**Background**

We are an integrator. We fit four-wheeled indoor delivery robots to one customer's site at a time: a hospital, hotel or office campus where staff now walk meals, post and small parcels from room to room. We need a robot that takes our navigation sensors and the site's own graphics.

**Goals**

- Carry 20 kg, including an upright carton of 250 × 200 × 350 mm. The loading edge lies 550 to 750 mm above the floor, and people lean on it with 200 N.
- Drive at 6 km/h, for 6 hours on a charge.
- Turn on the spot in a 900 mm corridor. At most 500 mm wide, 900 mm tall when closed, and 50 kg empty.
- Climb 10 degree ramps and 15 mm thresholds, laden.
- Stop within 1 m from full speed, on the level and down a 1 in 12 ramp, and short of open stairs.
- The bay opens itself within 5 s, and staff can open it without power. Locked, it resists a 200 N pull at its edge. Closing, it presses with at most 50 N at its edge.

**Constraints**

- 60 robots a year, at a middle price.
- Our lidar is 100 mm across and 72 mm high, with two M4 threads 60 mm apart, and needs a level view all round. Our stereo camera is 170 × 32 × 30 mm, with two M3 threads 45 mm apart underneath.
- Mostly indoors, with short crossings in rain.
- An emergency stop within reach. Staff can push a dead robot. It can't drive off while plugged in.
- Battery and tyres are changed on site with the body in place.
- Both sides take the site's graphics.
- The maker is a small robot builder with machining, sheet metal, welding, printing and electronics assembly, and suppliers for moulding, forming, casting, coating and standard parts.

# The design

**1. Load cases**

I size at the brief's limits: 50 kg empty plus 20 kg, so 687 N on four wheels, or 172 N each.

- Ramp of 10 degrees: 687 × sin 10° = 119 N. With about 15 N of rolling drag, each 200 mm wheel needs 134 / 4 × 0.1 = 3.4 N m.
- Threshold of 15 mm: the axle stands 53 mm behind the edge, so a wheel needs 172 × 0.053 = 9.1 N m on average, and 11.4 at a laden rear wheel.
- Locked bay: 200 N at the edge.

**2. Four driven wheels, no castors**

Two driven wheels and two castors would turn more easily. But a 75 mm castor needs a push of 1.33 times its load to climb 15 mm. Two castors with half the weight need 458 N, and the driven pair grips with only about 0.8 × 343 = 275 N. So all four wheels are driven, fixed, 380 mm apart across and 320 mm along, and the robot steers by skidding.

Turning on the spot then sets the motor: 0.8 × 172 N × 160/248 × 0.1 m = 8.9 N m on average, and an estimated 14 N m at the heavier rear wheels. The hub motors are wound for 200 rpm at 24 V, of which 6 km/h takes about 160, and give 8 N m rated and 18 N m peak, so laden turns on the spot must stay short. Geared motors lose on room: only 43 mm lie between the battery's guides and the wheel well.

**3. Bay over the rear axle, lid hinged at its front**

A drawer pulled 260 mm to the rear puts 20 kg 244 mm behind the rear axle. That takes 48 of the 78 N m which hold the nose down, if the empty weight lies midway. A top lid leaves the load inside. Hinged at the rear, it would stand between user and bay, so it hinges at the front, just behind the lidar, and clears the lidar's plate by 6 mm at 90 degrees. Electronics fill the nose. The battery lies low, under and ahead of the bay, and slides out to the rear.

**4. A frame that holds four wheels in one plane**

There is no suspension, so the axle seats must lie true. Bolted profiles could slip out of line; I weld 20 × 20 steel tube. The flat floor frame is welded first, its four axle grooves are finished in one milling set-up, and the upper frame follows. Cushion tyres take up small unevenness.

The bay stands on two bearers: 98 N × 372 / 4 gives about 21 MPa in each. The hollow 42CrMo4 axles are clamped over 40 mm. If two wheels carry everything, 343 N × 37 mm gives 40 MPa at the clamp's face. Skidding sideways adds 0.8 × 343 N × 100 mm = 27 N m, which makes about 125 MPa of some 750; fatigue at the sharp end of the axle's flat is still to be worked out. Each motor's 6.5 mm cable runs through the axle's 9 mm bore.

**5. A lid that closes by its own weight**

The lid weighs 3.5 N m about its hinge. Shut, the actuator's arm is 34 mm, so it needs 103 N of its 200 N. The 58 mm of travel takes 3.2 s at 18 mm/s.

Pinned rigidly, the actuator would add 200 × 34 = 6.8 N m in closing: 206 N on a finger 50 mm from the hinge. I stand its foot in slots with 50 mm of lost motion, over an oil damper. From about 70 degrees down, the lid then closes by weight alone, with 9 N at its edge and 70 N at that finger. The slots also let a hand lift it to about 70 degrees without power.

A servo turns a steel claw, which catches the striker pin only 5 mm high and draws it onto the seal. Shut, the pin stands straight over the claw's pivot, so a pull doesn't turn the claw. The 200 N become 239 N at the pin: on 8.5 mm of overhang, about 100 MPa.

**6. Stopping, and not rearing**

Each wheel has a spring-applied 5 N m brake, 200 N together. Down 1 in 12 they slow 70 kg at (200 − 57) / 70 = 2.0 m/s². With 0.1 s of delay that is about 0.86 m. The two front cliff sensors look up to 2 m ahead.

With the bay over the rear axle the nose is light, so the drivers ramp speed gently and nylon skids catch the tail before 15 degrees.

**7. Rain runs through, not in**

The bay's rim is a gutter 11.5 mm deep, under the hinge line and the lid's side gaps. Four hoses drain it into the wheel wells. A soft hollow seal, squeezed by 3 mm, closes the bay.

**8. Bought parts and wiring**

- 645 Wh battery. At an estimated mean of 95 W it lasts 6.8 h.
- Motor kits, 6203 bearings, brakes, encoders, two dual drivers, computer, router, actuator, damper and servo.
- A safety relay behind the two stop buttons cuts motor power, brake supply and lid. A switch in the charge socket opens the contactor.
- A keyed button under the handle releases the brakes from a separate cell.
- Cables run in ducts on the wheel-well liners and in clips under the top rails. The lid's cable crosses close to the hinge.

**Making, at 60 a year**

- Frame: tube sawn and drilled in jigs, welded, powder coated; M4 rivet nuts set afterwards. Walls are 1.5 mm in rails, axle, actuator, hinge and latch beams and top rails, 1 mm elsewhere.
- Base plate, deck, liners, brackets: laser-cut 5052 aluminium, bent where needed, without dedicated tools.
- Outer shells and lid skin: vacuum-formed ASA on low-cost tools. They need draft and one pull direction, and openings are routed.
- Cargo tub: rotationally moulded HDPE. Its surface is over six times its mouth, so forming it to 3 mm would take sheet of some 20 mm.
- Pedestal, bezel, blocks, louvres: nylon powder printing, which allows hollow shapes and undercuts.
- Hub covers, rims, carriers: turned aluminium, with bearing seats and spigots concentric.

**Assembly**

1. Weld and mill the floor frame; weld on the upper frame, ream the hinges, coat.
2. Fit base plate with drivers, battery guides, power panel and liners.
3. Build the hub motors on the bench, push their axles through the liners and clamp them.
4. Fit deck, harness, sensor bracket and latch.
5. Fit skirts. Bond the front shell to its frame blocks in place, which takes up scatter. Add pedestal, lidar and rear panel.
6. Lower the tub, fit rim, drains, actuator, side panels and lid.
7. Slide in the battery, lock the hatch, calibrate.

The battery comes out behind the hatch after two screws and two plugs, a tyre after the six screws of its ring.

**Check against the brief**

- Payload 20 kg and carton: met on room and bearers; the mouth is 296 × 236 mm and the bay over 400 mm deep. Sag and creep of the tub's 3 mm floor, 124 mm between its pads, are to be worked out.
- Loading edge: met, 655 mm at the rear and 673 mm over the side panels.
- Leaning with 200 N: steel rail met, about 40 of 235 MPa; plastic rim and side panels to be tested.
- Speed: met by calculation on all but an empty pack, to be tested laden on a nearly empty one. Motors for 160 rpm would make 6.0 km/h with no margin for the tyres' squash: 172 N on 60 N/mm take up to 2.9 mm off the radius, which would leave 5.9 km/h. An empty pack, with 19.6 V instead of 24 V, would take off a further 18%. So the motors are wound for 200 rpm at 24 V, and the drivers hold 6 km/h. An empty pack still gives 163 rpm, or 5.98 km/h on squashed tyres, just short, so it must recharge earlier. The winding takes 25% more current, which at 8 N m is all of the drivers' 10 A. Six hours: 6.8 h by estimate, but not shown: at rated currents electronics and held brakes take 84 W, and driving 15 N × 1.67 m/s = 25 W, which makes 5.9 h before losses. The mean, to be tested, must stay under 107 W, or the pack must grow.
- Corridor: met on room, as the farthest corner sweeps a 780 mm circle; turning laden is to be tested.
- Width 447 mm over the poster frames, height 795 mm: met. Mass: 40 kg estimated, to be weighed.
- Ramp: met on torque, 3.4 of 8 N m. Threshold: 11.4 of 18 N m, but 12 lift the nose: the split between the axles is to be worked out, then tested.
- Stopping: 0.86 m down the ramp by calculation, to be tested, with the stairs. To stay within 1 m, each brake must keep 4.4 N m when warm and worn.
- Opening time: 3.2 s plus the latch, met. Opening without power: by a cord behind the hatch, not shown, as it must now turn the dead servo back through its gears. With the spring named below, the cord must be held against that until the lid is lifted clear, and the lid must then be held up by hand.
- Lock: to be tested on striker, screws and bonded lid; the striker pin itself holds, at about 100 of some 200 MPa.
- Closing force: 9 N while the lid falls by its weight. Within 70 mm of the hinge it exceeds 50 N: if the buyer counts the side edges, they need a guard there. Missed in the last 5 mm, where the claw's servo, with a peak of 2 N m on a lever of about 18 mm, can press with over 50 N. Before release, a spring between servo arm and claw must keep it below that over the whole swing, to be measured at the lid's edge. Its rate has to be worked out: its torque must fall as the claw shuts, for the lever then shrinks to nothing, and yet draw the lid onto its seal against the hook's friction. So has its room, as only 4.5 mm lie between arm and claw.
- Sensors: lidar on top with a clear level view while the lid is shut, camera on its own shelf: met for driving. The open lid hides the view to the rear.
- Rain: to be tested; there is no sealing grade, and seams and weep holes are open.
- Emergency stop: met, by two buttons in series: one at the rear, where staff load, and one in front, beside the camera's window and 603 mm above the floor. Someone whom the robot drives into couldn't reach the rear one, which is worth one more opening in the shell.
- Pushing: met for 10 minutes, with 10 Wh for 60 W of coils; steering by hand against four fixed wheels is to be tested. Charging interlock, battery and tyre change, side graphics: met.
- Middle price: not costed.

One change named above is not yet in the model: the spring between servo arm and claw.

Trade-offs, open until the buyer agrees:

- Braked and laden, an estimated 110 N on the handle lifts the nose, and so do some 12 N m on each rear wheel. The skids catch it. On a ramp less will do; how much is to be worked out from the weighed centre of gravity.
- On 10 degrees the brakes hold only 1.7 times the pull, and stopping downhill from full speed would take about 1.4 m. So down slopes of over 5 degrees the drivers hold 1.3 m/s, from which it stops in about 0.9 m.
- Changing a whole motor means stripping the body.

design.py (build123d, millimetres) builds the pieces and their assembly, and ends with product, the parts list, where each made piece names the folder of its shop programs. Its other words: bodies: what moves as one, the first standing still; joins: how the copies of a body hold; joints: a tree, each at 0 in the pose drawn; after: joints that move first; holds_by: the pair that keeps a setting, or hand, or load; stops: copies that meet at the end of a range; loops: pins that close a linkage; followers: pushed along until they touch; rolls: how it runs on the floor; cables: drawn only; order: each copy with the way it comes from, and how far; show: about six seconds of the product at work; comes_out: pulls right out; along: threaded on before the wire is fixed; carries: the load of its use; yearly: how many are made in a year; spec: the ratings, loads, sizes and flows of such a product; drives: what moves each axis; tools: tool points with their payload. Part 1 of 4:

FILE: design.py
"""Four-wheeled delivery robot: welded frame, four hub motors, formed shell and a powered lid over the cargo bay."""

import math
from functools import cache

from build123d import *

# x runs across, y to the rear, z up; the origin lies on the floor between the four wheels.

# Body
FRONT, HEM, WAIST, TOP, SIDE = -300, 63, 285, 666, 218
REAR, REAR_R, REAR_TOP, REAR_HALF, REAR_WING = 335, 40, 647, 189, 300  # rear panel
WALL, WALL_SCATTER = 3, 0.05  # formed panels, after the sheet has thinned on the tool
CORNER_R, KNEE_Z, KNEE_R, SLOPE, CROWN_R = 86, 430, 120, 44, 170
NOSE_END, NOSE_HALF, RAKE, LAP, CHEEK_DRAFT = -51, 195, 21.5, 12, 2.6  # the front shell's trim line leans back by RAKE
FIELD_W, FIELD_H, FIELD_Z, FIELD_R, FIELD_DEPTH, FIELD_SLOPE = 286, 140, 383, 20, 7, 40
FENDER_R, FENDER_Z, HEM_R = 60, (100, 280), 45  # the corners fill out over the front tyres
SLIT_X, SLIT_Z, SLIT_W = (196, 207), 256, 8
LAMP_X, LAMP_Z, LAMP_HOLE = 131, 254, 24.5
SONAR_X, SONAR_Z, SONAR_HOLE = 122, 128, 18.5
EYE_X, EYE_Z, EYE_HOLE = 178, 419, 12.5
FRONT_STOP_AT = (115, 46)  # on the slope, from the middle of the camera's slot: beside the window and above its view
FRONT_SCREW_X, NOSE_Z, WASHER_D, WASHER_T = 125, 330, 12, 1.6
FRONT_SCREW_HOLE, BLOCK_SCREW_HOLE = 7, 5.5  # wide, so that the shell finds its own place on the frame
POSTER_T, POSTER_FRAME_T = 1, 4
PANEL_EDGE, PANEL_FACE, PANEL_PROUD, PANEL_TOP, PANEL_TAIL_R = 190, 222.5, 5.5, 9, 50
POSTER_Y, POSTER_Z, POSTER_R, POSTER_DEPTH, POSTER_BORDER = (-178, 240), (345, 594), 36, 4, 12
ARCH_R, ARCH_TIP = 104, 162  # the skirt follows the front tyre down until it meets the shell, where the gap at the tyre is 9 wide
SLOT_W, SLOT_H, SLOT_Z, SLOT_Y = 170, 35, 570, -190
BEZEL_W, BEZEL_H, BEZEL_R, BEZEL_T = 210, 78, 26, 3
WINDOW_H, WINDOW_R, WINDOW_T, DIMPLE_D = 48, 14, 2, 7  # on the slope
PEDESTAL_W, PEDESTAL_Y, PEDESTAL_TOP, PEDESTAL_R = 196, (-160, -54), 719, 8
PORCH_W, PORCH_TOP, PORCH_DEPTH = 72, 684, 8
GASKET_W, GASKET_T, PEDESTAL_GAP = 5, 3, 2  # the pedestal squeezes its gasket by a third
CORD_D, CORD_GROOVE, CORD_INSET, CORD_R, LEDGE_W, LEDGE_T = 3, (4, 2), 6, 26, 10, 4  # the lidar's plate squeezes a sponge cord by a third
ORING_BORE, ORING_CORD, ORING_GROOVE = 75, 2, (2.7, 1.5)  # the lidar squeezes its O-ring by a quarter
FOOT_H, FOOT_HOLE, DUCT_HOLE, UPSTAND, UPSTAND_T, UPSTAND_H, PORCH_WEEP = 54, 19, 25, (170, 54), 1.5, 6, 3
LIDAR_D, LIDAR_H, PLATE_T = 100, 72, 4
LIDAR_Y = sum(PEDESTAL_Y) / 2

# Lid, about its hinge
HINGE_Y, HINGE_Z, LID_OPEN = -42, 660, 62
LID_DRIVEN, LID_MOST = 85, 90  # the actuator's end switch trips at 86 degrees; a hand can push the lid on to its stop pins
LID_W, LID_END, LID_EDGE_R, LID_CORNER_R = 374, 386, 6, 9
DISPLAY_W, DISPLAY_H, DISPLAY_Y = 170, 76, 250
GLASS_T, GLASS_LAP, TAPE_T, TAPE_GAP = 1, 5, 1.1, 0.9  # the display's glass laps over the skin, on foam tape
LID_H, CORE_T, LID_PLATE_T = 16, 10, 1.5
LID_UNDER = LID_EDGE_R - WALL - CORE_T - LID_PLATE_T
HINGE_X, LEAF_W, LEAF_T, LEAF_END, NOTCH_W, NOTCH_END, PLATE_NOTCH_END = 110, 28, 6, 50, 48, 10, 20
STOP_PIN, NECK_IN, NECK_OUT = (12, -6), 17, 22.5  # the leaf's neck curves round the stop pin
LEAF_SCREW_X, LEAF_SCREW_Y, FORK_T, HINGE_PLAY = 7.5, 42, 2, 1
INSERTS = {"Hinge insert": ((0, 26), (290, 68)), "Striker insert": ((14, 355), (72, 60))}  # hard points in the core: middle and size
PIN_D, LEVER_R, LEVER_ANGLE, TAB_T = 6, 43, -38, 3
LEVER_SCREWS, STRIKER_SCREWS = [(14, 24), (14, 44)], [(0, 354), (28, 354)]
ACTUATOR_Y, ACTUATOR_Z, ACTUATOR_CLOSED, ACTUATOR_STROKE, ACTUATOR_SPEED = -10, 467, 165, 60, 18
ACTUATOR_W, MOTOR_OFFSET, LOST_MOTION = 28, 30, 50
ACTUATOR_GAP, PIN_FLOAT = 29.5, 0.8  # room between the welded feet, and their pins' end play: eye and pins stay free if the feet stand 0.8 out
DAMPER_D, DAMPER_L, DAMPER_NECK, DAMPER_ROD, DAMPER_EYE, SPACER_L = 15, 90, 16, 6, 12, 10  # an oil damper under the actuator's foot lets a lifted lid sink
DAMPER_OPEN, DAMPER_STROKE, DAMPER_FITTED = 185, 60, 130  # between its eyes; 5 is left at each end of the lost motion
CLAW_Y, CLAW_Z, CLAW_REACH, CLAW_SWING, CLAW_HOOK, CLAW_PLAY = 280, 585, 32, 45, 21, 0.3
CLAW_FORK_X, HORN_R, HORN_TOP, HORN_T = 62, 20, 15.5, 3
STRIKER_Y, LATCH_Y, LATCH_SCREW_X, MAGNET_X, MAGNET_Z = 290, 303, 50, 32, 604
SERVO_HOLES = [(x, z) for x in (-34.85, 14.65) for z in (-5, 5)]  # standard servo, 49.5 x 10
HALL_W, HALL_H, HALL_Z, HALL_HOLES = 22, 44, 587, [(0, -17), (0, 5)]

# Wheels, each along its own axle with z outward
TRACK, WHEELBASE, TYRE_D, TYRE_W = 380, 320, 200, 55
RIM_D, RIM_W, RIM_BORE, RIM_LIP, COVER_D, COVER_T, COVER_PCD = 166, 40, 148, 144, 174, 3, 157
SPIGOT, SPIGOT_W, COVER_WEB, ENCODER_LAND, ENCODER_W = 4, 4, 3.5, 60, 3.5  # between the two lead-ins each spigot bears over 3
TYRE_BORE, TYRE_FOOT, END_FLOAT = 163, 45, 0.2  # the tyre is stretched on the rim and pinched between inner cover and tyre ring
TYRE_RING_BORE, TYRE_RING_T = 144, 2  # without its ring the tyre pulls off outward, over the shut motor
CHAMBER_D, CHAMBER_Z, CHAMBER_W, CHAMBER_H = 181, 11, 17, 7  # two air chambers let it give 2.5 under 150 N
BEARING_BORE, BEARING_D, BEARING_W, BEARING_Z, BOSS_D, BOSS_FLATS = 17, 40, 12, 12, 50, 46  # 6203
SEAL_D, SEAL_W, SEAL_BOSS, CAP_D, CAP_Z, INNER_RING_D = 30, 7, 44, 60, 28, 24.4
AXLE_D, AXLE_FLAT, AXLE_BORE, AXLE_SEAT, COLLAR_D, KEY_W, KEY_L, KEY_DEPTH, KEY_Z = 16, 6.5, 9, 20, 23, 6, 14, 3.5, 4  # key to DIN 6885
STATOR_D, STATOR_BORE, STATOR_W, TEETH, MAGNETS, MAGNET_W, AIR_GAP = 135, 92, 25, 18, 20, 28, 0.5
TOOTH_W, COIL_T, MAGNET_T, MAGNET_GAP = 9, 4, 2, 8  # behind the magnets the ring is steel, which carries their flux from pole to pole
CARRIER_BORE, CARRIER_HUB, WEB_T, BRAKE_PCD, READER_R, READER_PITCH = 86, 32, 4, 64, 36, 20
SEAT_L, SEAT_W, SEAT_H, CLAMP_T, CLAMP_PITCH = 40, 56, 18, 12, (20, 36)

# Frame of square tube, by its centre lines
TUBE, TUBE_R, HEAVY_WALL, LIGHT_WALL = 20, 2, 1.5, 1
RAIL_X, RING_X, POST_X, BEARER_X = 143, 176, 70, 70
NOSE_Y, MAST_Y, TAIL_Y = -280, -70, 322
FLOOR_Z, WAIST_Z, STRUT_Z, RING_Z = 77, 200, 450, 618
SKIN = TUBE / 2  # from a tube's centre line to what is screwed on it: the rivet nuts lie flush
BASE_T, BASE_SCREW_Y = 2, (-215, 50)
SKID_Y, SKID_Z, SKID_SOLE, SKID_TOE, SKID_SCREW_Y, SKID_GRIP = (272, 332), 40, 22, 12, (285, 316), 8  # the tail lands on its skids at 15 degrees
WEEP_X, WEEP_Y, WEEP_D = 122, (-180, -140, 140, 300), 6
LINER_T, LINER_ROOF, LINER_TOP, LINER_Y, LINER_LIP_Y = 1.5, 215, 310, (-288, 329), (-185, 285)
LINER_NOSE, AXLE_WINDOW = [(165, LINER_Y[0]), (198, -256), (205, -235)], (30, 32)  # the roof follows the shell; the window passes the motor's plug
LINER_SCREWS = [(-235, FLOOR_Z), (-50, FLOOR_Z), (250, FLOOR_Z), (MAST_Y, 175), (TAIL_Y, 175)]
LINER_TAIL_X, LINER_TAIL_R = 210, 32  # behind its lip the roof follows the rear panel
FOAM_T, FOAM_W, FOAM_SQUEEZE, NOSE_SEAL_AT, NOSE_SEAL_R, CHIN_SEAL_Z = 6, 20, 2, (141, -221), 74, 130  # foam strips shut the wheel wells against the panels
SKIRT_SCREWS, HOOK_Y = [(y, 298) for y in (-170, 50, 265)], (-110, 200)
CHIN_X, CROWN_X, BLOCK_Y, RIM_SCREW_Y, TONGUE_T, HOOK_PLAY, BUFFER_T = 100, 174, (-20, 286), 135, 8, 1.5, 8
BLOCK_W, RAMP_FOOT, RAMP_RISE = 32, 4.5, 13  # side blocks
REAR_SCREW_Z, HATCH_HALF, HATCH_Z, DOOR_HALF, DOOR_TOP = (110, 280, 340, 590), 155, (66, 314), 104, 298  # the locked hatch covers the lower four screws
FLOAT_HOLE, PENNY_D, PENNY_T = 9, 16, 1.2  # the rear panel floats by 2.5 each way, for the welded frame's scatter and its own growth in the sun
HATCH_SEAL, HATCH_SEAL_Z, HATCH_LAP, HATCH_PIN, HATCH_PIN_SHANK, HATCH_PIN_X, HATCH_PIN_HOLE = (10, 7), 91, 3, (6, 18), 4, 85, 7
LOCK_Z, LOCK_D, LOCK_FLATS, LOCK_L, LOCK_GRIP, LOCK_HEAD, LOCK_PLUG, LOCK_CAM = 168, 19, 16, 30, 30.2, (23, 2.5), 13, (40, 16, 2)  # cam lock 19 x 30
TUB_W, TUB_L, TUB_Y, TUB_R, TUB_WALL, PAD_T = 320, 260, 144, 25, 3, 3
TUB_FLOOR = WAIST_Z + TUBE / 2 + PAD_T
RIM_HALF, RIM_Y, RIM_RISE, SEAL_WIDE, SEAL_HIGH, SEAL_TAPE = 197, (-61, 326), 11.5, 12, 12, 0.2  # the shut lid squeezes the seal by a quarter
GUTTER_DRAFT, CREST, DRAIN_X, DRAIN_Y, DRAIN_D, HOSE_X, HOSE_D, HOSE_HOLE = 20, 4, 155, (-42, 303), 8, 170, 10, 14
DRAIN_L, HOSE_BORE, HOSE_GRIP = 18, 7, 14  # PVC hose 10 x 7, stretched over the drain's spigot
ROD_WINDOW, STRIKER_WINDOW = ((-16.5, -7.5), (57, 35)), ((14, 289), (62, 24))  # in the rim, under the lid: middle and size
RIM_Z = RING_Z + SKIN
TUB_TOP = RIM_Z + RIM_RISE

# Battery, electrics and their mounts
BATTERY, BATTERY_Y, TRAY_T, TRAY_HALF, TRAY_FRONT, TRAY_SCREW_X, STUD_REACH = (180, 240, 89), -20, 2, 96, -172, 50, 138
GUIDE_X, GUIDE_Y, STRAP_W, STRAP_GAP = 104, (-175, 331), 40, 2
GUIDE_IN, GUIDE_OUT, GUIDE_LIP, GUIDE_SLOT, GUIDE_DEPTH, GUIDE_MOUTH, TRAY_NOSE = 13, 6, 3, 3, 6, 24, (10, 30)
FUSE_BOX, FUSE_Y, FUSE_Z, FUSE_SCREW_X = (76, 80, 36), 286, 256, 52
DIODE, DIODE_Z = (28, 76, 28), 310
WIRE_DUCT, WIRE_DUCT_AT, CLIP_Y = (40, 170, 25), (35, 171), (40, 240)
DRIVER, DRIVER_AT, DRIVER_PITCH = (104, 88, 30), [(-56, -220), (56, -220)], (88, 72)
PANEL_Z, PANEL_SCREW_Z, SHEET_T = (215, 315), (230, 300), 2
POWER_UNITS = {"Brake release": (-85, (60, 76, 40)), "Contactor": (-22, (46, 76, 50)), "Safety relay": (28, (36, 80, 62)), "Converter": (94, (74, 74, 32))}
POWER_Z, POWER_PITCH = 265, 60
DECK_Y, MOUNT_Y, MOUNT_H = (-265, -85), (-250, -100), 15
DECK_Z = NOSE_Z + SKIN + MOUNT_H
COMPUTER, COMPUTER_AT, COMPUTER_PITCH = (110, 130, 56), (-86, -172), (90, 110)
ROUTER, ROUTER_AT, ROUTER_PITCH = (62, 90, 26), (110, -172), 70
BOARD_W, BOARD_L, BOARD_T, BOARD_R, BOARD_AT, BOARD_PITCH, BOARD_LIFT = 96, 140, 1.6, 2, (24, -175), (86, 130), 8
DECK_NOTCHES = [((24, DECK_Y[0]), (90, 34)), ((52, DECK_Y[1]), (162, 36))]  # for cables
PLUGS = {"right lamp": (-30, -58), "right sonar": (-15, -58), "drivers": (0, -58), "left sonar": (15, -58), "left lamp": (30, -58), "computer": (-38, -36), "right cliff": (23, -36), "left cliff": (38, -36),
         "rear cliff": (38, 14), "supply": (-30, 55), "actuator": (-13, 55), "servo": (4, 55), "Hall": (17, 55), "watchdog": (31, 55)}  # on the control board
HALL_PLUG, HALL_SENSOR, PORT_X, PORT_Z = (0, -6), (0, MAGNET_Z - HALL_Z), (-45, -27, -9, 9, 27, 45), 24
BRACKET_T, BRACKET_HALF, BRACKET_WEB, BRACKET_SCREW_X = 3, 88, -137, (15, 45, 75)
CAMERA_Y, SHELF_Z, CAMERA_TILT, CAMERA_PITCH = -161, 568, 10, 45  # it looks down over the window's sill
BRACKET_Z = RING_Z + SKIN + BRACKET_T
FEET = [(x, y) for x in (-72, 72) for y in (-122, -92)]
IMU_Y, IMU_PITCH, LIDAR_PITCH, PLATE_PITCH, DUCT_X, DUCT_D = -108, 32, 60, (178, 88), 42, 30
STOP_AT, RESET_AT, SWITCH_AT, CHARGE_AT, REAR_EYE_AT = (85, 520), (85, 465), (-85, 520), (-85, 465), (0, 520)
RELEASE_AT, HANDLE_PITCH, HANDLE_FOOT = (-85, 572), 132, 6
REAR_CLIFF_AT, CLIFF_TILT = (0, 480), 35  # the cliff sensors look ahead and down
FAN_AT, FAN_PITCH, SPEAKER_AT, VENT_W, VENT_PITCH = (85, 380), 50, (-85, 380), 5, 10
LOUVRE_W, LOUVRE_H, LOUVRE_T, FILTER_D, FILTER_T = 62, 68, 11, 54, 3

X, Y, Z = Vector(1, 0, 0), Vector(0, 1, 0), Vector(0, 0, 1)
ON_FLOOR, HANGING = (Align.CENTER, Align.CENTER, Align.MIN), (Align.CENTER, Align.CENTER, Align.MAX)
BOTH = (-1, 1)
CLEAR = {3: 3.4, 4: 4.5, 8: 9}
CLINCH_HOLE = {3: 4.2, 4: 5.4}
LEAD_IN = 0.5
EDGE_BREAK = 0.3  # on the cut edges of hatch, base plate and liners that a hand meets


def sin(degrees):
    return math.sin(math.radians(degrees))


def cos(degrees):
    return math.cos(math.radians(degrees))


def at(point, way=Z, x=None):
    """A place whose z axis points along way."""
    way = Vector(way)
    return Location(Plane(origin=point, z_dir=way, x_dir=x or (X - way * way.X if abs(way.X) < 0.95 else Y)))


def axis_of(place):
    return place.z_axis.direction


def grid(centre, pitch):
    return [(centre[0] + i * pitch[0] / 2, centre[1] + j * pitch[1] / 2) for i in BOTH for j in BOTH]


def circle_of(diameter, count, first=0):
    return [(diameter / 2 * cos(first + 360 * k / count), diameter / 2 * sin(first + 360 * k / count)) for k in range(count)]


def span(xs, ys, zs):
    """A block between two limits on each axis."""
    return Solid.make_box(abs(xs[1] - xs[0]), abs(ys[1] - ys[0]), abs(zs[1] - zs[0]), Plane((min(xs), min(ys), min(zs))))


def bores(places, diameter, depth, above=1):
    """Holes that go down the z axis of each place."""
    return [Solid.make_cylinder(diameter / 2, depth + above, Plane(p * Pos(0, 0, -depth))) for p in places]


def sinks(places, size):
    """Countersunk holes for ISO 10642 screws."""
    head = 1.12 * size
    return bores(places, CLEAR[size], 12) + [Solid.make_cone(size / 4, head + 0.2, head + 0.2 - size / 4, Plane(p * Pos(0, 0, size / 4 - head))) for p in places]


def turned(points):
    """A solid of revolution about z from its (radius, z) outline."""
    with BuildPart() as body:
        with BuildSketch(Plane.XZ):
            Polygon(*points, align=None)
        revolve(axis=Axis.Z)
    return body.part


def strip(plane, points, thickness):
    """The section of a bent sheet along its middle line; the inside radius is one thickness."""
    with BuildSketch(plane) as section:
        with BuildLine() as middle:
            FilletPolyline(*points, radius=1.5 * thickness)
        trace(middle.line, line_width=thickness)
    return section.sketch


def lobe(plane, corners, centre, radius):
    """The outline of a tab that narrows from its corners to a round end."""
    with BuildSketch(plane) as outline:
        with BuildLine():
            Polyline(*corners)
            sides = []
            for corner, turn in ((corners[-1], 1), (corners[0], -1)):
                reach = Vector(corner) - Vector(centre)
                sides.append(Line(corner, Vector(centre) + reach.normalized().rotate(Axis.Z, turn * math.degrees(math.acos(radius / reach.length))) * radius))
            TangentArc(sides[0] @ 1, sides[1] @ 1, tangent=sides[0] % 1)
        make_face()
    return outline.sketch


# ---------------------------------------------------------------- Shell

FLAT = SIDE - CORNER_R
UPHILL, OUTWARD = Vector(0, sin(SLOPE), cos(SLOPE)), Vector(0, -cos(SLOPE), sin(SLOPE))
KNEE = Vector(0, FRONT + KNEE_R, KNEE_Z)
SLOPE_FOOT = KNEE + OUTWARD * KNEE_R
CROWN = SLOPE_FOOT + UPHILL * ((TOP - CROWN_R * (1 - sin(SLOPE)) - SLOPE_FOOT.Z) / cos(SLOPE)) - OUTWARD * CROWN_R
PULL = Vector(0, -cos(RAKE), sin(RAKE))
TRIM = Plane(origin=(0, NOSE_END, TOP), x_dir=X, z_dir=PULL)
SLOT_AT = SLOPE_FOOT + UPHILL * ((SLOT_Z - SLOPE_FOOT.Z) / cos(SLOPE))
SLOPE_FACE = Plane(at(SLOT_AT, OUTWARD))


def on_front(x, z):
    """The place on the upright part of the front shell, with z along its normal."""
    turn = math.degrees(math.asin(max(abs(x) - FLAT, 0) / CORNER_R))
    return at((x, FRONT + CORNER_R * (1 - cos(turn)), z), (math.copysign(sin(turn), x), -cos(turn), 0))


def on_crown(x, y):
    """The place on top of the nose, with z upright."""
    return at((x, y, CROWN.Z + math.sqrt(CROWN_R**2 - (y - CROWN.Y) ** 2)))


def trim_y(z):
    return NOSE_END - (TOP - z) * sin(RAKE) / cos(RAKE)


def side_view(x, front, inset, low, back, tail_r=0, toe=None):
    """The body's outline at x: upright front, knee, slope, crown and top, which lie inset below the grey nose."""
    shift = (front - FRONT - inset) / sin(SLOPE)
    knee = KNEE + UPHILL * shift
    with BuildSketch(Plane.YZ.offset(x)) as outline:
        with BuildLine():
            bend = CenterArc((knee.Y, knee.Z), KNEE_R - inset, 180, -SLOPE)
            crown = CenterArc((CROWN.Y, CROWN.Z), CROWN_R - inset, 180 - SLOPE, SLOPE - 90)
            Line(bend @ 1, crown @ 0)
            Line(crown @ 1, (back - tail_r, TOP - inset))
            if tail_r:
                CenterArc((back - tail_r, TOP - inset - tail_r), tail_r, 90, -90)
            if toe is None:
                Polyline((back, TOP - inset - tail_r), (back, low), (front, low), bend @ 0)
            else:
                Polyline((back, TOP - inset), (back, low), (toe, low), (toe, FENDER_Z[0]))
                Bezier((toe, FENDER_Z[0]), (toe, sum(FENDER_Z) / 2), (front, sum(FENDER_Z) / 2), (front, FENDER_Z[1]))
                Line((front, FENDER_Z[1]), bend @ 0)
        make_face()
    return outline.sketch


def field(inset):
    """The sunk field in the front, as it is cut from the outside or the inside."""
    rise, grow = 12, inset * math.tan(math.radians(FIELD_SLOPE / 2))
    with BuildPart() as hollow:
        for height in (0, rise):
            wider = grow + height / math.tan(math.radians(FIELD_SLOPE))
            with BuildSketch(Plane.XZ.offset(-FRONT - FIELD_DEPTH - inset + height)):
                with Locations((0, FIELD_Z)):
                    RectangleRounded(FIELD_W + 2 * wider, FIELD_H + 2 * wider, FIELD_R + wider)
        loft(ruled=True)
    return hollow.part


def field_floor(body, inset):
    return body.faces().filter_by(Plane.XZ).sort_by_distance((0, FRONT + FIELD_DEPTH + inset, FIELD_Z))[0]


@cache
def nose(inset, low=-150, back=300):
    """The front of the body, solid; its corners run out into the slope."""
    r, sections = CORNER_R - inset, []
    for turn in range(0, 89, 4):
        x = FLAT + r * sin(turn)
        toe = FRONT + FENDER_R - math.sqrt((FENDER_R - inset) ** 2 - max(x - SIDE + FENDER_R, 0) ** 2)
        sections.append(side_view(x, FRONT + CORNER_R - r * cos(turn), inset, low, back, toe=toe))
    with BuildPart() as body:
        loft(sections)
        extrude(sections[-1], amount=500, dir=X * math.tan(math.radians(CHEEK_DRAFT)) - PULL)
        extrude(side_view(0, FRONT + inset, inset, low, back), amount=FLAT, dir=X)
        mirror(about=Plane.YZ)
        add(field(inset), mode=Mode.SUBTRACT)
        floor = field_floor(body, inset)
        slopes = [f for f in body.faces() if f != floor and set(f.edges()) & set(floor.edges())]
        fillet([e for f in slopes for e in f.edges() if not set(e.vertices()) & set(floor.vertices())], 9 - inset)
        fillet(field_floor(body, inset).edges(), 5 + inset)
    return body.part


LAMPS = [at((s * LAMP_X, FRONT, LAMP_Z), -Y) for s in BOTH]
SONARS = [at((s * SONAR_X, FRONT, SONAR_Z), -Y) for s in BOTH]
FRONT_EYE, FRONT_CLIFFS = at((0, FRONT + FIELD_DEPTH, EYE_Z), -Y), [on_front(s * EYE_X, EYE_Z) for s in BOTH]
FRONT_STOP = at(SLOT_AT, OUTWARD) * Pos(*FRONT_STOP_AT)
CROWN_PORTS = [(p, FOOT_HOLE) for p in FEET] + [((DUCT_X, LIDAR_Y), DUCT_HOLE)]
FRONT_SCREWS = [at((s * FRONT_SCREW_X, FRONT + FIELD_DEPTH, NOSE_Z), -Y) for s in BOTH]
FRONT_HOLES = [(LAMPS, LAMP_HOLE), (SONARS, SONAR_HOLE), ([FRONT_EYE, *FRONT_CLIFFS], EYE_HOLE), (FRONT_SCREWS, FRONT_SCREW_HOLE), ([FRONT_STOP], 22.3), *[([on_crown(*p)], size) for p, size in CROWN_PORTS]]
SLITS = [[TRIM.to_local_coords(on_front(s * x, SLIT_Z).position) for x in SLIT_X] for s in BOTH]


def front_cutouts():
    """What is routed from the front shell, seen from the front."""
    with BuildSketch() as cutouts:
        with Locations((0, HEM)):  # the hem and its round corners
            Rectangle(2 * SIDE + 20, 2 * HEM_R + 20)
            RectangleRounded(2 * SIDE - 4, 200, HEM_R, align=(Align.CENTER, Align.MIN), mode=Mode.SUBTRACT)
        with Locations(*[(s * (NOSE_HALF + 50), WAIST + LAP + 300) for s in BOTH]):  # the cheeks, which the side panels replace
            RectangleRounded(100, 600, 9)
        with Locations((0, SLOT_Z)):
            SlotOverall(SLOT_W + 7, SLOT_H + 7)
    return cutouts.sketch


@cache
def make_front_shell():
    with BuildPart() as shell:
        add(nose(0, -100, 250))
        split(bisect_by=TRIM)
        add(nose(WALL), mode=Mode.SUBTRACT)
        with BuildSketch(Plane.XZ):
            add(front_cutouts())
        extrude(amount=320, mode=Mode.SUBTRACT)
        with BuildSketch(TRIM):
            for a, b in SLITS:  # air inlets
                SlotCenterPoint(((a.X + b.X) / 2, (a.Y + b.Y) / 2), (b.X, b.Y), SLIT_W)
        extrude(amount=200, mode=Mode.SUBTRACT)
        for places, size in FRONT_HOLES:
            add(bores(places, size, 12, above=8), mode=Mode.SUBTRACT)
    return shell.part


def poster_outline(x, grow):
    """The poster field on the side; its upper front corner follows the nose."""
    (front, back), (low, high) = POSTER_Y, POSTER_Z
    with BuildSketch(Plane.YZ.offset(x)) as outline:
        cut = 100
        Polygon((front - grow, low - grow), (back + grow, low - grow), (back + grow, high + grow), (front + cut - grow * (math.sqrt(2) - 1), high + grow), (front - grow, high - cut + grow * (math.sqrt(2) - 1)), align=None)
        fillet(outline.vertices(), POSTER_R + grow)
    return outline.sketch


@cache
def flank(inset, low, first=PANEL_EDGE - 2):
    """The side panel, solid: a shoulder that wraps the front corner, top and rear, and a flat face with the poster field."""
    front_r, top_r, axis = CORNER_R + PANEL_PROUD - inset, REAR_R + PANEL_PROUD - inset, SIDE - REAR_R
    start, end = (math.degrees(math.asin((x - FLAT) / front_r)) for x in (first, PANEL_FACE - inset))
    sections = []
    for k in range(8):
        turn = start + (end - start) * k / 7
        x = FLAT + front_r * sin(turn)
        drop = REAR_R + PANEL_PROUD - math.sqrt(top_r**2 - (x - axis) ** 2)
        sections.append(side_view(x, FRONT + CORNER_R - front_r * cos(turn), drop - PANEL_TOP, low, REAR + PANEL_PROUD - drop, PANEL_TAIL_R - drop))
    floor, grow = PANEL_FACE - POSTER_DEPTH - inset, 1 + inset * math.tan(math.radians(FIELD_SLOPE / 2))
    with BuildPart() as body:
        loft(sections)
        loft([poster_outline(floor, grow), poster_outline(floor + 5, grow + 5 / math.tan(math.radians(FIELD_SLOPE)))], ruled=True, mode=Mode.SUBTRACT)
    return body.part


@cache
def make_left_panel():
    with BuildPart() as panel:
        add(flank(0, WAIST))
        split(bisect_by=Plane.YZ.offset(PANEL_EDGE))
        add(flank(WALL, WAIST - 30), mode=Mode.SUBTRACT)
    return panel.part


@cache
def make_right_panel():
    with BuildPart() as panel:
        add(mirror(make_left_panel(), about=Plane.YZ, mode=Mode.PRIVATE))
    return panel.part


@cache
def make_poster_pane():
    with BuildPart() as pane:
        extrude(poster_outline(0, -1), amount=POSTER_T / 2, both=True)
    return pane.part


@cache
def make_poster_frame():
    with BuildPart() as frame:
        extrude(poster_outline(0, 0), amount=POSTER_FRAME_T / 2, both=True)
        extrude(poster_outline(0, -POSTER_BORDER), amount=POSTER_FRAME_T / 2, both=True, mode=Mode.SUBTRACT)
    return frame.part


def skirt_screws(side):
    return [at((side * SIDE, y, z), X * side) for y, z in SKIRT_SCREWS]


def skirt(side):
    with BuildPart() as panel:
        with BuildSketch(Plane.YZ.offset(side * (SIDE - WALL / 2))) as outline:
            Polygon((trim_y(HEM) + 2, HEM), (REAR_WING - 2, HEM), (REAR_WING - 2, LINER_TOP), (trim_y(LINER_TOP) + 2, LINER_TOP), align=None)
            with Locations(*[(s * WHEELBASE / 2, TYRE_D / 2) for s in BOTH]):
                Circle(ARCH_R, mode=Mode.SUBTRACT)
            with Locations((-WHEELBASE / 2, 0)):
                Rectangle(200, ARCH_TIP, align=(Align.MAX, Align.MIN), mode=Mode.SUBTRACT)
            fillet(outline.vertices().group_by(Axis.Y)[0], 10)
        extrude(amount=WALL / 2, both=True)
        add(sinks(skirt_screws(side), 3), mode=Mode.SUBTRACT)
    return panel.part


@cache
def make_left_skirt():
    return skirt(1)


@cache
def make_right_skirt():
    return skirt(-1)


def on_rear(point, lift=0):
    return at((point[0], REAR + lift, point[1]), Y)


REAR_SCREWS = [(s * RAIL_X, z) for s in BOTH for z in REAR_SCREW_Z]
HANDLE_SCREWS = [(s * HANDLE_PITCH / 2, RING_Z) for s in BOTH]
VENT_SCREWS, FAN_SCREWS, SPEAKER_SCREWS = (grid(centre, (FAN_PITCH, FAN_PITCH)) for centre in ((0, 0), FAN_AT, SPEAKER_AT))
REAR_HOLES = [(CLEAR[4], FAN_SCREWS + SPEAKER_SCREWS), (FLOAT_HOLE, REAR_SCREWS + HANDLE_SCREWS), (22.3, [STOP_AT, SWITCH_AT]), (16.2, [RESET_AT, RELEASE_AT, CHARGE_AT]), (EYE_HOLE, [REAR_EYE_AT, REAR_CLIFF_AT])]
VENT_ROWS = [(k * VENT_PITCH, 46 - 4 * k * k) for k in range(-2, 3)]
VENTS = [((x, z + row), length) for x, z in (FAN_AT, SPEAKER_AT) for row, length in VENT_ROWS]


def tail(inset, low, high):
    """The rear of the body, solid."""
    with BuildPart() as body:
        with BuildSketch(Plane.XY.offset(low)):
            with Locations((0, REAR - 100)):
                RectangleRounded(2 * (SIDE - inset), 2 * (100 - inset), REAR_R - inset)
        extrude(amount=high - low)
    return body.part


def rear_cutouts():
    with BuildSketch() as cutouts:
        with Locations(*[(s * (REAR_HALF + 50), WAIST + LAP + 300) for s in BOTH]):  # the side panels replace the upper corners
            RectangleRounded(100, 600, 6)
        RectangleRounded(2 * DOOR_HALF, 2 * DOOR_TOP, 6)
    return cutouts.sketch


@cache
def make_rear_panel():
    with BuildPart() as panel:
        add(tail(WALL_SCATTER, HEM, REAR_TOP))
        add(tail(WALL, 0, TOP), mode=Mode.SUBTRACT)
        split(bisect_by=Plane.XZ.offset(-REAR_WING), keep=Keep.BOTTOM)
        with BuildSketch(Plane.XZ.offset(-REAR - 5)):
            add(rear_cutouts())
            for centre, length in VENTS:
                with Locations(centre):
                    SlotOverall(length, VENT_W)
            for size, points in REAR_HOLES:
                with Locations(*points):
                    Circle(size / 2)
        extrude(amount=60, mode=Mode.SUBTRACT)
    return panel.part


@cache
def make_louvre():
    """Its y axis points down. The slots fall outward by more than their width, so that no rain goes straight in."""
    with BuildPart() as louvre:
        with BuildSketch():
            with Locations((0, (LOUVRE_H - LOUVRE_W) / 2)):
                RectangleRounded(LOUVRE_W, LOUVRE_H, 6)
            with Locations(*VENT_SCREWS):
                Circle(CLEAR[4] / 2, mode=Mode.SUBTRACT)
        extrude(amount=LOUVRE_T)
        fillet(louvre.faces().sort_by(Axis.Z)[-1].outer_wire().edges(), 1.5)
        Cylinder(FILTER_D / 2, FILTER_T, align=ON_FLOOR, mode=Mode.SUBTRACT)
        with BuildSketch(Plane.XY.offset(FILTER_T)):
            for row, length in VENT_ROWS:
                with Locations((0, row)):
                    SlotOverall(length, VENT_W)
        extrude(amount=2 * LOUVRE_T, dir=(Y + Z).normalized(), mode=Mode.SUBTRACT)
    return louvre.part


@cache
def make_filter_mat():
    with BuildPart() as mat:
        Cylinder(FILTER_D / 2, FILTER_T, align=ON_FLOOR)
    return mat.part


HATCH_FACE = TAIL_Y - SKIN + LOCK_GRIP  # the lock's cam bears behind the waist beam
HATCH_PINS = [at((s * HATCH_PIN_X, HATCH_FACE, WAIST_Z), Y) for s in BOTH]
LOCK = at((0, HATCH_FACE, LOCK_Z), Y, Z)


@cache
def make_hatch():
    """Over battery, fuses and the lid's hand release. It hangs by two pins in the waist beam, and its lock draws it onto its seal."""
    with BuildPart() as hatch:
        with BuildSketch(Plane.XZ):
            with Locations((0, sum(HATCH_Z) / 2)):
                RectangleRounded(2 * HATCH_HALF, HATCH_Z[1] - HATCH_Z[0], 10)
            with Locations(*[(s * HATCH_PIN_X, WAIST_Z) for s in BOTH]):
                Circle(HATCH_PIN_SHANK / 2, mode=Mode.SUBTRACT)
        extrude(amount=SHEET_T)
        with BuildSketch(Plane.XZ):  # cut-out for a 19 cam lock
            with Locations((0, LOCK_Z)):
                Circle(LOCK_D / 2 + 0.1)
                Rectangle(LOCK_FLATS + 0.2, 2 * LOCK_D, mode=Mode.INTERSECT)
        extrude(amount=SHEET_T, mode=Mode.SUBTRACT)
    return hatch.part


@cache
def make_hatch_seal():  # drawn free; the lock squeezes it by a quarter on the panel, and its lower side lies on the battery tray's lip
    wide, high = HATCH_SEAL
    with BuildPart() as seal:
        with BuildSketch():
            RectangleRounded(2 * (DOOR_HALF + HATCH_LAP + wide), DOOR_TOP + HATCH_LAP - HATCH_SEAL_Z + 2 * wide, wide + 6)
            offset(amount=-wide, mode=Mode.SUBTRACT)
        extrude(amount=high)
    return seal.part


@cache
def make_hatch_pin():  # drawn as set: its shank is riveted over outside the hatch
    radius, shank, tip = HATCH_PIN[0] / 2, HATCH_PIN_SHANK / 2, -SHEET_T - HATCH_PIN[1]
    return turned([(0, 1), (shank, 1), (radius, 0), (shank, 0), (shank, -SHEET_T), (radius, -SHEET_T), (radius, tip + 3), (radius - 1, tip), (0, tip)])


def keyway(face, width, depth):
    """The slot for a flat key, in the face at that height."""
    return span((-1.1, 1.1), (-width / 2, width / 2), (face - depth, face))


@cache
def make_lock_barrel():
    with BuildPart() as barrel:
        Cylinder(LOCK_D / 2, LOCK_L, align=HANGING)
        Box(2 * LOCK_D, LOCK_FLATS, 2 * LOCK_L, mode=Mode.INTERSECT)
        Cylinder(LOCK_HEAD[0] / 2, LOCK_HEAD[1], align=ON_FLOOR)
        chamfer(barrel.edges().group_by(Axis.Z)[-1], 1)
        Cylinder(LOCK_PLUG / 2 + 0.05, 3 * LOCK_L, mode=Mode.SUBTRACT)
    return barrel.part


@cache
def make_lock_plug():  # with its cam, drawn locked
    reach, width, thickness = LOCK_CAM
    with BuildPart() as plug:
        with Locations((0, 0, -LOCK_GRIP)):
            Cylinder(LOCK_PLUG / 2, LOCK_GRIP + LOCK_HEAD[1], align=ON_FLOOR)
        add(keyway(LOCK_HEAD[1], 7.8, 16.5), mode=Mode.SUBTRACT)
        with BuildSketch(Plane.XY.offset(-LOCK_GRIP)) as cam:
            Circle(width / 2)
            Rectangle(reach, width, align=(Align.MIN, Align.CENTER))
            fillet(cam.vertices().group_by(Axis.X)[-1], 3)
        extrude(amount=-thickness)
        with BuildSketch(Plane.XY.offset(-LOCK_GRIP - thickness)):  # the cam's screw
            RegularPolygon(4, 6, major_radius=False)
        extrude(amount=-3.5)
    return plug.part


@cache
def make_barrel_nut():
    with BuildPart() as nut:
        with BuildSketch(Plane.XY.offset(-SHEET_T)):
            RegularPolygon(11, 6, major_radius=False)
            Circle(LOCK_D / 2, mode=Mode.SUBTRACT)
        extrude(amount=-3)
    return nut.part


@cache
def make_handle():
    half, reach = HANDLE_PITCH / 2, 42
    with BuildPart() as handle:
        with BuildSketch(Plane.XZ) as outline:
            Rectangle(2 * half - 16, reach, align=(Align.CENTER, Align.MIN))
            fillet(outline.vertices().group_by(Axis.Y)[-1], 16)
            Rectangle(2 * half + 16, HANDLE_FOOT, align=(Align.CENTER, Align.MIN))
            RectangleRounded(2 * half - 36, 2 * (reach - 12), 8, mode=Mode.SUBTRACT)
        extrude(amount=TUBE / 2, both=True)
        add(bores([at((s * half, 0, HANDLE_FOOT)) for s in BOTH], CLEAR[4], HANDLE_FOOT), mode=Mode.SUBTRACT)
    return handle.part


WINDOW_SEAT = SLOPE_FACE.offset(BEZEL_T - WINDOW_T)


@cache
def make_bezel():
    with BuildPart() as bezel:
        with BuildSketch(Plane.XZ.offset(-SLOT_Y - 4)):  # spigot in the shell's slot
            with Locations((0, SLOT_Z)):
                SlotOverall(SLOT_W + 5, SLOT_H + 5)
        extrude(amount=60)
        split(bisect_by=SLOPE_FACE.offset(0.5), keep=Keep.BOTTOM)
        split(bisect_by=SLOPE_FACE.offset(-WALL))
        with BuildSketch(SLOPE_FACE):
            RectangleRounded(BEZEL_W, BEZEL_H, BEZEL_R)
        extrude(amount=BEZEL_T)
        fillet(bezel.faces().sort_by(Axis(SLOT_AT, OUTWARD))[-1].edges(), 2)
        with BuildSketch(WINDOW_SEAT):  # rebate for the window, and the dimple above it
            RectangleRounded(SLOT_W + 0.6, WINDOW_H + 0.6, WINDOW_R + 0.3)
            with Locations((0, (WINDOW_H + BEZEL_H) / 4)):
                Circle(DIMPLE_D / 2)
        extrude(amount=WINDOW_T, mode=Mode.SUBTRACT)
        with BuildSketch(WINDOW_SEAT):
            RectangleRounded(SLOT_W - 6, WINDOW_H - 6, WINDOW_R)
        extrude(amount=20, dir=Y, mode=Mode.SUBTRACT)
    return bezel.part


@cache
def make_slot_window():
    with BuildPart() as window:
        with BuildSketch():
            RectangleRounded(SLOT_W, WINDOW_H, WINDOW_R)
        extrude(amount=WINDOW_T)
    return window.part


def porch(y, grow, low):
    """The arch in the pedestal's front."""
    with BuildSketch(Plane.XZ.offset(-y)) as arch:
        with Locations((0, low)):
            Rectangle(PORCH_W + 2 * grow, PORCH_TOP + grow - low, align=(Align.CENTER, Align.MIN))
        fillet(arch.vertices().group_by(Axis.Y)[-1], 30 + grow)
    return arch.sketch


PORCH_SILL, PORCH_BACK = 634, PEDESTAL_Y[0] + 22
PORCH_EYE = at((0, PORCH_BACK, 662), -Y)
PLATE_SCREWS = grid((0, LIDAR_Y), PLATE_PITCH)


def over_nose(gap):
    """The middle of the nose, solid and grown by gap."""
    return extrude(side_view(0, FRONT - gap, -gap, 0, 0), amount=PEDESTAL_W, both=True, mode=Mode.PRIVATE)


def cord_line(grow):
    """The line of the sponge cord on the pedestal's ledge; it passes inside the plate's screws."""
    with BuildSketch() as line:
        with Locations((0, LIDAR_Y)):
            RectangleRounded(PEDESTAL_W + 2 * (grow - CORD_INSET), PEDESTAL_Y[1] - PEDESTAL_Y[0] + 2 * (grow - CORD_INSET), CORD_R + grow)
    return line.sketch


@cache
def make_pedestal():
    front, deep, top = PEDESTAL_Y[0], PEDESTAL_Y[1] - PEDESTAL_Y[0], Plane.XY.offset(PEDESTAL_TOP)
    with BuildPart() as pedestal:
        with BuildSketch(top):  # ribs to the feet; they pass over the upstand
            with Locations(*[(s * 86, y) for s in BOTH for y in (FEET[0][1], FEET[1][1])]):
                Rectangle(20, WALL)
        extrude(amount=-120)
        add(over_nose(UPSTAND_H + PEDESTAL_GAP), mode=Mode.SUBTRACT)
        with BuildSketch(top):
            with Locations((0, LIDAR_Y)):
                RectangleRounded(PEDESTAL_W, deep, PEDESTAL_R)
                RectangleRounded(PEDESTAL_W - 2 * WALL, deep - 2 * WALL, PEDESTAL_R - WALL, mode=Mode.SUBTRACT)
            with Locations(*PLATE_SCREWS):
                Circle(7)
        extrude(amount=-120)
        with BuildSketch(top):  # ledge
            with Locations((0, LIDAR_Y)):
                RectangleRounded(PEDESTAL_W, deep, PEDESTAL_R)
            add(cord_line(CORD_INSET - LEDGE_W), mode=Mode.SUBTRACT)
        extrude(amount=-LEDGE_T)
        with BuildSketch(top):  # groove for the cord
            add(cord_line(CORD_GROOVE[0] / 2))
            add(cord_line(-CORD_GROOVE[0] / 2), mode=Mode.SUBTRACT)
        extrude(amount=-CORD_GROOVE[1], mode=Mode.SUBTRACT)
        extrude(porch(front, WALL, 600), amount=PORCH_BACK + WALL - front, dir=Y)
        extrude(porch(front, 0, 590), amount=PORCH_DEPTH, dir=Y, mode=Mode.SUBTRACT)
        extrude(porch(front, -3, PORCH_SILL + 9), amount=PORCH_BACK - front, dir=Y, mode=Mode.SUBTRACT)
        add(bores([PORCH_EYE], EYE_HOLE, 4), mode=Mode.SUBTRACT)
        add(over_nose(PEDESTAL_GAP), mode=Mode.SUBTRACT)
        with BuildPart(mode=Mode.SUBTRACT):  # weeps in the porch's sides, at the lowest point inside
            with Locations((0, front + WALL, PORCH_TOP)):
                Box(PORCH_W + 4 * WALL, PORCH_WEEP, 100, align=(Align.CENTER, Align.MIN, Align.MAX))
            add(over_nose(PEDESTAL_GAP + PORCH_WEEP), mode=Mode.INTERSECT)
        with Locations(*[(x, y, BRACKET_Z) for x, y in FEET]):
            Cylinder(7, FOOT_H, align=ON_FLOOR)
        add(bores([at((x, y, PEDESTAL_TOP)) for x, y in FEET], 9, PEDESTAL_TOP - BRACKET_Z - 5), mode=Mode.SUBTRACT)
        add(bores([at((x, y, BRACKET_Z + 5)) for x, y in FEET], CLEAR[4], 6), mode=Mode.SUBTRACT)
        add(bores([at((x, y, PEDESTAL_TOP)) for x, y in PLATE_SCREWS], 5, 11), mode=Mode.SUBTRACT)
    return pedestal.part


@cache
def make_pedestal_gasket():  # drawn free
    with BuildPart() as gasket:
        with BuildSketch(Plane.XY.offset(TOP + GASKET_T)):
            with Locations((0, LIDAR_Y)):
                RectangleRounded(PEDESTAL_W, PEDESTAL_Y[1] - PEDESTAL_Y[0], PEDESTAL_R)
            with Locations((0, PEDESTAL_Y[0])):
                Rectangle(PORCH_W, 2 * PORCH_DEPTH, mode=Mode.SUBTRACT)
            offset(amount=-GASKET_W, mode=Mode.SUBTRACT)
        extrude(amount=-60)
        add(over_nose(GASKET_T), mode=Mode.INTERSECT)
        add(over_nose(0), mode=Mode.SUBTRACT)
    return gasket.part


@cache
def make_upstand():
    """Bonded to the nose inside the pedestal: a collar round each hole, so that water runs past them to the weeps."""
    with BuildPart() as upstand:
        with BuildSketch(Plane.XY.offset(PORCH_TOP)):
            with Locations((0, LIDAR_Y)):
                RectangleRounded(*UPSTAND, 8)
        extrude(amount=-60)
        add(over_nose(UPSTAND_T), mode=Mode.INTERSECT)
        for (x, y), size in CROWN_PORTS:
            with Locations((x, y, PORCH_TOP)):
                Cylinder(size / 2 + UPSTAND_T, 60, align=HANGING)
                Cylinder(size / 2, 60, align=HANGING, mode=Mode.SUBTRACT)
        add(over_nose(UPSTAND_H), mode=Mode.INTERSECT)
        add(over_nose(0), mode=Mode.SUBTRACT)
    return upstand.part


@cache
def make_plate_seal():  # drawn free
    path = cord_line(0).wire()
    with BuildPart() as cord:
        with BuildSketch(Plane(path @ 0, z_dir=path % 0)):
            Circle(CORD_D / 2)
        sweep(path=path)
    return cord.part


@cache
def make_lidar_seal():  # drawn free
    with BuildPart() as seal:
        Torus((ORING_BORE + ORING_CORD) / 2, ORING_CORD / 2)
    return seal.part


@cache
def make_porch_window():
    with BuildPart() as window:
        extrude(porch(0, -0.4, PORCH_SILL), amount=2, dir=-Y)
    return window.part


LIDAR_SCREWS = [(s * LIDAR_PITCH / 2, LIDAR_Y) for s in BOTH]


@cache
def make_lidar_plate():
    with BuildPart() as plate:
        with BuildSketch(Plane.XY.offset(PEDESTAL_TOP)):
            with Locations((0, LIDAR_Y)):
                RectangleRounded(PEDESTAL_W, PEDESTAL_Y[1] - PEDESTAL_Y[0], PEDESTAL_R)
                Circle(DUCT_D / 2, mode=Mode.SUBTRACT)
            with Locations(*LIDAR_SCREWS):
                Circle(CLEAR[4] / 2, mode=Mode.SUBTRACT)
        extrude(amount=PLATE_T)
        with BuildSketch(Plane.XY.offset(PEDESTAL_TOP + PLATE_T)):  # groove for an O-ring 75 x 2, round the cable hole and the lidar's screws
            with Locations((0, LIDAR_Y)):
                Circle((ORING_BORE + ORING_CORD + ORING_GROOVE[0]) / 2)
                Circle((ORING_BORE + ORING_CORD - ORING_GROOVE[0]) / 2, mode=Mode.SUBTRACT)
        extrude(amount=-ORING_GROOVE[1], mode=Mode.SUBTRACT)
        add(sinks([at((x, y, PEDESTAL_TOP + PLATE_T)) for x, y in PLATE_SCREWS], 4), mode=Mode.SUBTRACT)
    return plate.part


def lid_body(inset, depth):
    """The lid about its hinge line, solid, with 3 degrees of draft."""
    with BuildPart() as body:
        with BuildSketch(Plane.XY.offset(LID_EDGE_R - inset)):
            with Locations((0, (LID_END - LID_EDGE_R) / 2)):
                less = inset * (1 - sin(3)) + 0.6
                RectangleRounded(LID_W - 2 * less, LID_END + LID_EDGE_R - 2 * less, LID_CORNER_R - less)
        extrude(amount=inset - depth, taper=-3)
        fillet(body.edges().group_by(Axis.Z)[-1], LID_EDGE_R - inset)
    return body.part


def hinge_notches(end):
    with BuildSketch() as notches:
        with Locations(*[(s * HINGE_X, end - 20) for s in BOTH]):
            RectangleRounded(NOTCH_W, 40, 4)
    return notches.sketch


def display_window():
    with BuildSketch() as window:
        RectangleRounded(DISPLAY_W - 2 * GLASS_LAP + 1, DISPLAY_H - 2 * GLASS_LAP + 1, 4)
    return window.sketch


def lid_cutouts():
    with BuildSketch() as cutouts:
        add(hinge_notches(NOTCH_END))
        with Locations((0, DISPLAY_Y)):
            add(display_window())
    return cutouts.sketch


@cache
def make_lid_skin():
    with BuildPart() as skin:
        add(lid_body(0, LID_H))
        add(lid_body(WALL, LID_H + 2), mode=Mode.SUBTRACT)
        with BuildSketch():
            add(lid_cutouts())
        extrude(amount=LID_H, both=True, mode=Mode.SUBTRACT)
    return skin.part

# ---------------------------------------------------------------- Frame and chassis

AXLE_Y, AXLE_Z = WHEELBASE / 2, TYRE_D / 2
FRAME_HALF, BEAM_L = RAIL_X + TUBE / 2, 2 * RAIL_X - TUBE
FLOOR_TOP, BASE_TOP = FLOOR_Z + TUBE / 2, FLOOR_Z - SKIN
INNER_Y, INNER_L = (MAST_Y + TAIL_Y) / 2, TAIL_Y - MAST_Y - TUBE
TOP_RAIL_L = TAIL_Y - MAST_Y - TUBE_R  # it ends short of the rear panel's round corner
MAST_Z, MAST_L = (FLOOR_Z + RING_Z) / 2, RING_Z - FLOOR_Z - TUBE

# Each tube: its direction, its length and the middle of each copy
TUBES = {
    "Rail": (Y, TAIL_Y - NOSE_Y + TUBE, [(s * RAIL_X, (NOSE_Y + TAIL_Y) / 2, FLOOR_Z) for s in BOTH]),
    "Bumper beam": (X, BEAM_L, [(0, NOSE_Y, FLOOR_Z)]),
    "Axle beam": (X, BEAM_L, [(0, s * AXLE_Y, FLOOR_Z) for s in BOTH]),
    "Tail beam": (X, BEAM_L, [(0, TAIL_Y, FLOOR_Z)]),
    "Front upright": (Z, MAST_L, [(s * RAIL_X, MAST_Y, MAST_Z) for s in BOTH]),
    "Rear upright": (Z, MAST_L, [(s * RAIL_X, TAIL_Y, MAST_Z) for s in BOTH]),
    "Waist beam": (X, BEAM_L, [(0, MAST_Y, WAIST_Z), (0, TAIL_Y, WAIST_Z)]),
    "Bearer": (Y, INNER_L, [(s * BEARER_X, INNER_Y, WAIST_Z) for s in BOTH]),
    "Actuator beam": (X, BEAM_L, [(0, MAST_Y, STRUT_Z)]),
    "Hinge beam": (X, 2 * RING_X + TUBE, [(0, MAST_Y, RING_Z)]),
    "Latch beam": (X, 2 * RING_X - TUBE, [(0, TAIL_Y, RING_Z)]),
    "Top rail": (Y, TOP_RAIL_L, [(s * RING_X, MAST_Y + SKIN + TOP_RAIL_L / 2, RING_Z) for s in BOTH]),
    "Nose post": (Z, NOSE_Z - FLOOR_Z - TUBE, [(s * POST_X, NOSE_Y, (FLOOR_Z + NOSE_Z) / 2) for s in BOTH]),
    "Nose beam": (X, 2 * FRAME_HALF, [(0, NOSE_Y, NOSE_Z)]),
    "Nose rail": (Y, MAST_Y - NOSE_Y - TUBE, [(s * RAIL_X, (NOSE_Y + MAST_Y) / 2, NOSE_Z) for s in BOTH]),
}
WALL_OF = {name: HEAVY_WALL if name in ("Rail", "Axle beam", "Actuator beam", "Hinge beam", "Latch beam", "Top rail") else LIGHT_WALL for name in TUBES}

# The M4 rivet nuts, by what they hold; each place lies on the nut's head
FIXINGS = {
    "base": [at((s * RAIL_X, y, BASE_TOP), -Z) for s in BOTH for y in BASE_SCREW_Y],
    "skid": [at((s * RAIL_X, y, BASE_TOP), -Z) for s in BOTH for y in SKID_SCREW_Y],
    "liner": [at((s * (RAIL_X + SKIN), y, z), X * s) for s in BOTH for y, z in LINER_SCREWS],
    "guide": [at((s * GUIDE_X, y, FLOOR_Z + SKIN)) for s in BOTH for y in (-AXLE_Y, AXLE_Y, TAIL_Y)],
    "tray": [at((s * TRAY_SCREW_X, TAIL_Y + SKIN, FLOOR_Z), Y) for s in BOTH],
    "rear": [on_rear(p, -WALL) for p in REAR_SCREWS],
    "handle": [on_rear(p, -WALL) for p in HANDLE_SCREWS],
    "front": [p * Pos(0, 0, -WALL) for p in FRONT_SCREWS],
    "power": [at((s * RAIL_X, MAST_Y - SKIN, z), -Y) for s in BOTH for z in PANEL_SCREW_Z],
    "deck": [at((s * RAIL_X, y, NOSE_Z + SKIN)) for s in BOTH for y in MOUNT_Y],
    "bracket": [at((s * x, MAST_Y, RING_Z + SKIN)) for s in BOTH for x in BRACKET_SCREW_X],
    "fuse": [at((s * FUSE_SCREW_X, TAIL_Y, WAIST_Z + SKIN)) for s in BOTH],
    "latch": [at((s * LATCH_SCREW_X, TAIL_Y, RING_Z - SKIN), -Z) for s in BOTH],
    "rim": [at((s * RING_X, RIM_SCREW_Y, RIM_Z)) for s in BOTH],
    "side": [at((s * RING_X, y, RIM_Z)) for s in BOTH for y in BLOCK_Y],
}
RIVET_NUTS, RIVET_NUT_HOLE, RIVET_NUT_HEAD = [p for places in FIXINGS.values() for p in places], 6, 7

# Holes under a tube, through which a screw goes in to clamp the upper wall to a block on the shell
CHIN_HOLES = [at((s * CHIN_X, NOSE_Y, FLOOR_Z - SKIN), -Z) for s in BOTH]
CROWN_HOLES = [at((s * CROWN_X, MAST_Y, RING_Z - SKIN), -Z) for s in BOTH]
HEAD_HOLE = 9.5
# Holes through the nose rails, for a straight driver on the outer front clamp bolts
DRIVER_WAYS, DRIVER_HOLE = [at((s * RAIL_X, t * CLAMP_PITCH[1] / 2 - AXLE_Y, NOSE_Z + SKIN)) for s in BOTH for t in BOTH], 11
HATCH_HOLES = [on_rear((s * HATCH_PIN_X, WAIST_Z), -WALL) for s in BOTH]


def tube_under(place):
    """The name and the number of the tube on whose face a place lies."""
    point = place.position - axis_of(place)
    for name, (way, length, middles) in TUBES.items():
        for k, middle in enumerate(middles):
            if all(abs((point - Vector(middle)).dot(u)) < (length if u == way else TUBE) / 2 for u in (X, Y, Z)):
                return name, k


def tube_holes(name):
    """Place, diameter and depth of each hole; all copies of a tube are drilled alike."""
    holes = {}
    for places, size, depth in ((RIVET_NUTS, RIVET_NUT_HOLE, 4), (CHIN_HOLES + CROWN_HOLES, HEAD_HOLE, 5), (CHIN_HOLES + CROWN_HOLES, BLOCK_SCREW_HOLE, TUBE + 3),
                                (DRIVER_WAYS, DRIVER_HOLE, TUBE + 4), (HATCH_HOLES, HATCH_PIN_HOLE, 4)):
        for place in places:
            tube, k = tube_under(place)
            if tube == name:
                local = Pos(-Vector(TUBES[name][2][k])) * place
                holes[tuple(round(v, 2) + 0 for v in local.position - axis_of(local) * min(depth, TUBE) / 2)] = (local, size, depth)
    return list(holes.values())


@cache
def frame_tube(name):
    way, length, _ = TUBES[name]
    with BuildPart() as tube:
        with BuildSketch(Plane(at((0, 0, 0), way))):
            RectangleRounded(TUBE, TUBE, TUBE_R)
            offset(amount=-WALL_OF[name], mode=Mode.SUBTRACT)
        extrude(amount=length / 2, both=True)
        for place, size, depth in tube_holes(name):
            add(bores([place], size, depth), mode=Mode.SUBTRACT)
            if size == RIVET_NUT_HOLE:  # countersunk for the nut's head
                with Locations(place):
                    Cone(size / 2 - 0.5, RIVET_NUT_HEAD / 2, 1, align=HANGING, mode=Mode.SUBTRACT)
    return tube.part


def make_rail():
    return frame_tube("Rail")


def make_bumper_beam():
    return frame_tube("Bumper beam")


def make_axle_beam():
    return frame_tube("Axle beam")


def make_tail_beam():
    return frame_tube("Tail beam")


def make_front_upright():
    return frame_tube("Front upright")


def make_rear_upright():
    return frame_tube("Rear upright")


def make_waist_beam():
    return frame_tube("Waist beam")


def make_bearer():
    return frame_tube("Bearer")


def make_actuator_beam():
    return frame_tube("Actuator beam")


def make_hinge_beam():
    return frame_tube("Hinge beam")


def make_latch_beam():
    return frame_tube("Latch beam")


def make_top_rail():
    return frame_tube("Top rail")


def make_nose_post():
    return frame_tube("Nose post")


def make_nose_beam():
    return frame_tube("Nose beam")


def make_nose_rail():
    return frame_tube("Nose rail")


CLAMP_BOLTS = grid((0, 0), CLAMP_PITCH)
GROOVE_Z = AXLE_Z - FLOOR_TOP


@cache
def make_axle_seat():
    with BuildPart() as seat:
        Box(SEAT_L, SEAT_W, SEAT_H, align=ON_FLOOR)
        with BuildSketch(Plane.YZ):
            with Locations((0, GROOVE_Z + 10)):
                SlotCenterToCenter(20, AXLE_D, rotation=90)
        extrude(amount=SEAT_L, both=True, mode=Mode.SUBTRACT)
        with Locations(*[(x, y, SEAT_H) for x, y in CLAMP_BOLTS]):
            Hole(4)
    return seat.part


@cache
def make_axle_cap():
    with BuildPart() as cap:
        Box(SEAT_L, SEAT_W, CLAMP_T, align=ON_FLOOR)
        with Locations(*[(x, y, CLAMP_T) for x, y in CLAMP_BOLTS]):
            Hole(CLEAR[8] / 2)
    return cap.part


def clearance(places, depth=8):
    return bores(places, CLEAR[4], depth, above=depth)


DRIVER_SCREWS = [at((x, y, BASE_TOP - BASE_T), -Z) for centre in DRIVER_AT for x, y in grid(centre, DRIVER_PITCH)]
POSTS = [at((s * GUIDE_X, 0, BASE_TOP)) for s in BOTH]


@cache
def make_base_plate():
    with BuildPart() as plate:
        with BuildSketch(Plane.XY.offset(BASE_TOP)):
            with Locations((0, (NOSE_Y + TAIL_Y) / 2)):
                RectangleRounded(2 * FRAME_HALF, TAIL_Y - NOSE_Y + TUBE, 6)
        extrude(amount=-BASE_T)
        add(clearance(FIXINGS["base"] + FIXINGS["skid"] + DRIVER_SCREWS + POSTS), mode=Mode.SUBTRACT)
        add(bores(CHIN_HOLES, 10, BASE_T, above=10), mode=Mode.SUBTRACT)
        add(bores([at((s * WEEP_X, y, BASE_TOP)) for s in BOTH for y in WEEP_Y], WEEP_D, BASE_T), mode=Mode.SUBTRACT)
    return plate.part


@cache
def make_tail_skid():
    """Under the end of a rail: it stops a rearing robot well short of its balance, so that it drops back on its wheels."""
    (front, back), top = SKID_Y, BASE_TOP - BASE_T
    with BuildPart() as skid:
        with BuildSketch(Plane.YZ) as side:
            Polygon((front, top), (front, top - SKID_TOE), (back - SKID_SOLE, SKID_Z), (back, SKID_Z), (back, top), align=None)
            fillet(side.vertices().sort_by(Axis.Y)[:3], 6)
        extrude(amount=TUBE / 2, both=True)
        seats = [at((0, y, top - SKID_GRIP)) for y in SKID_SCREW_Y]
        add(clearance(seats, SKID_GRIP) + bores(seats, HEAD_HOLE, top, above=0), mode=Mode.SUBTRACT)
    return skid.part


LINER_X, LINER_LIP_X = RAIL_X + SKIN, SIDE - WALL - LINER_T
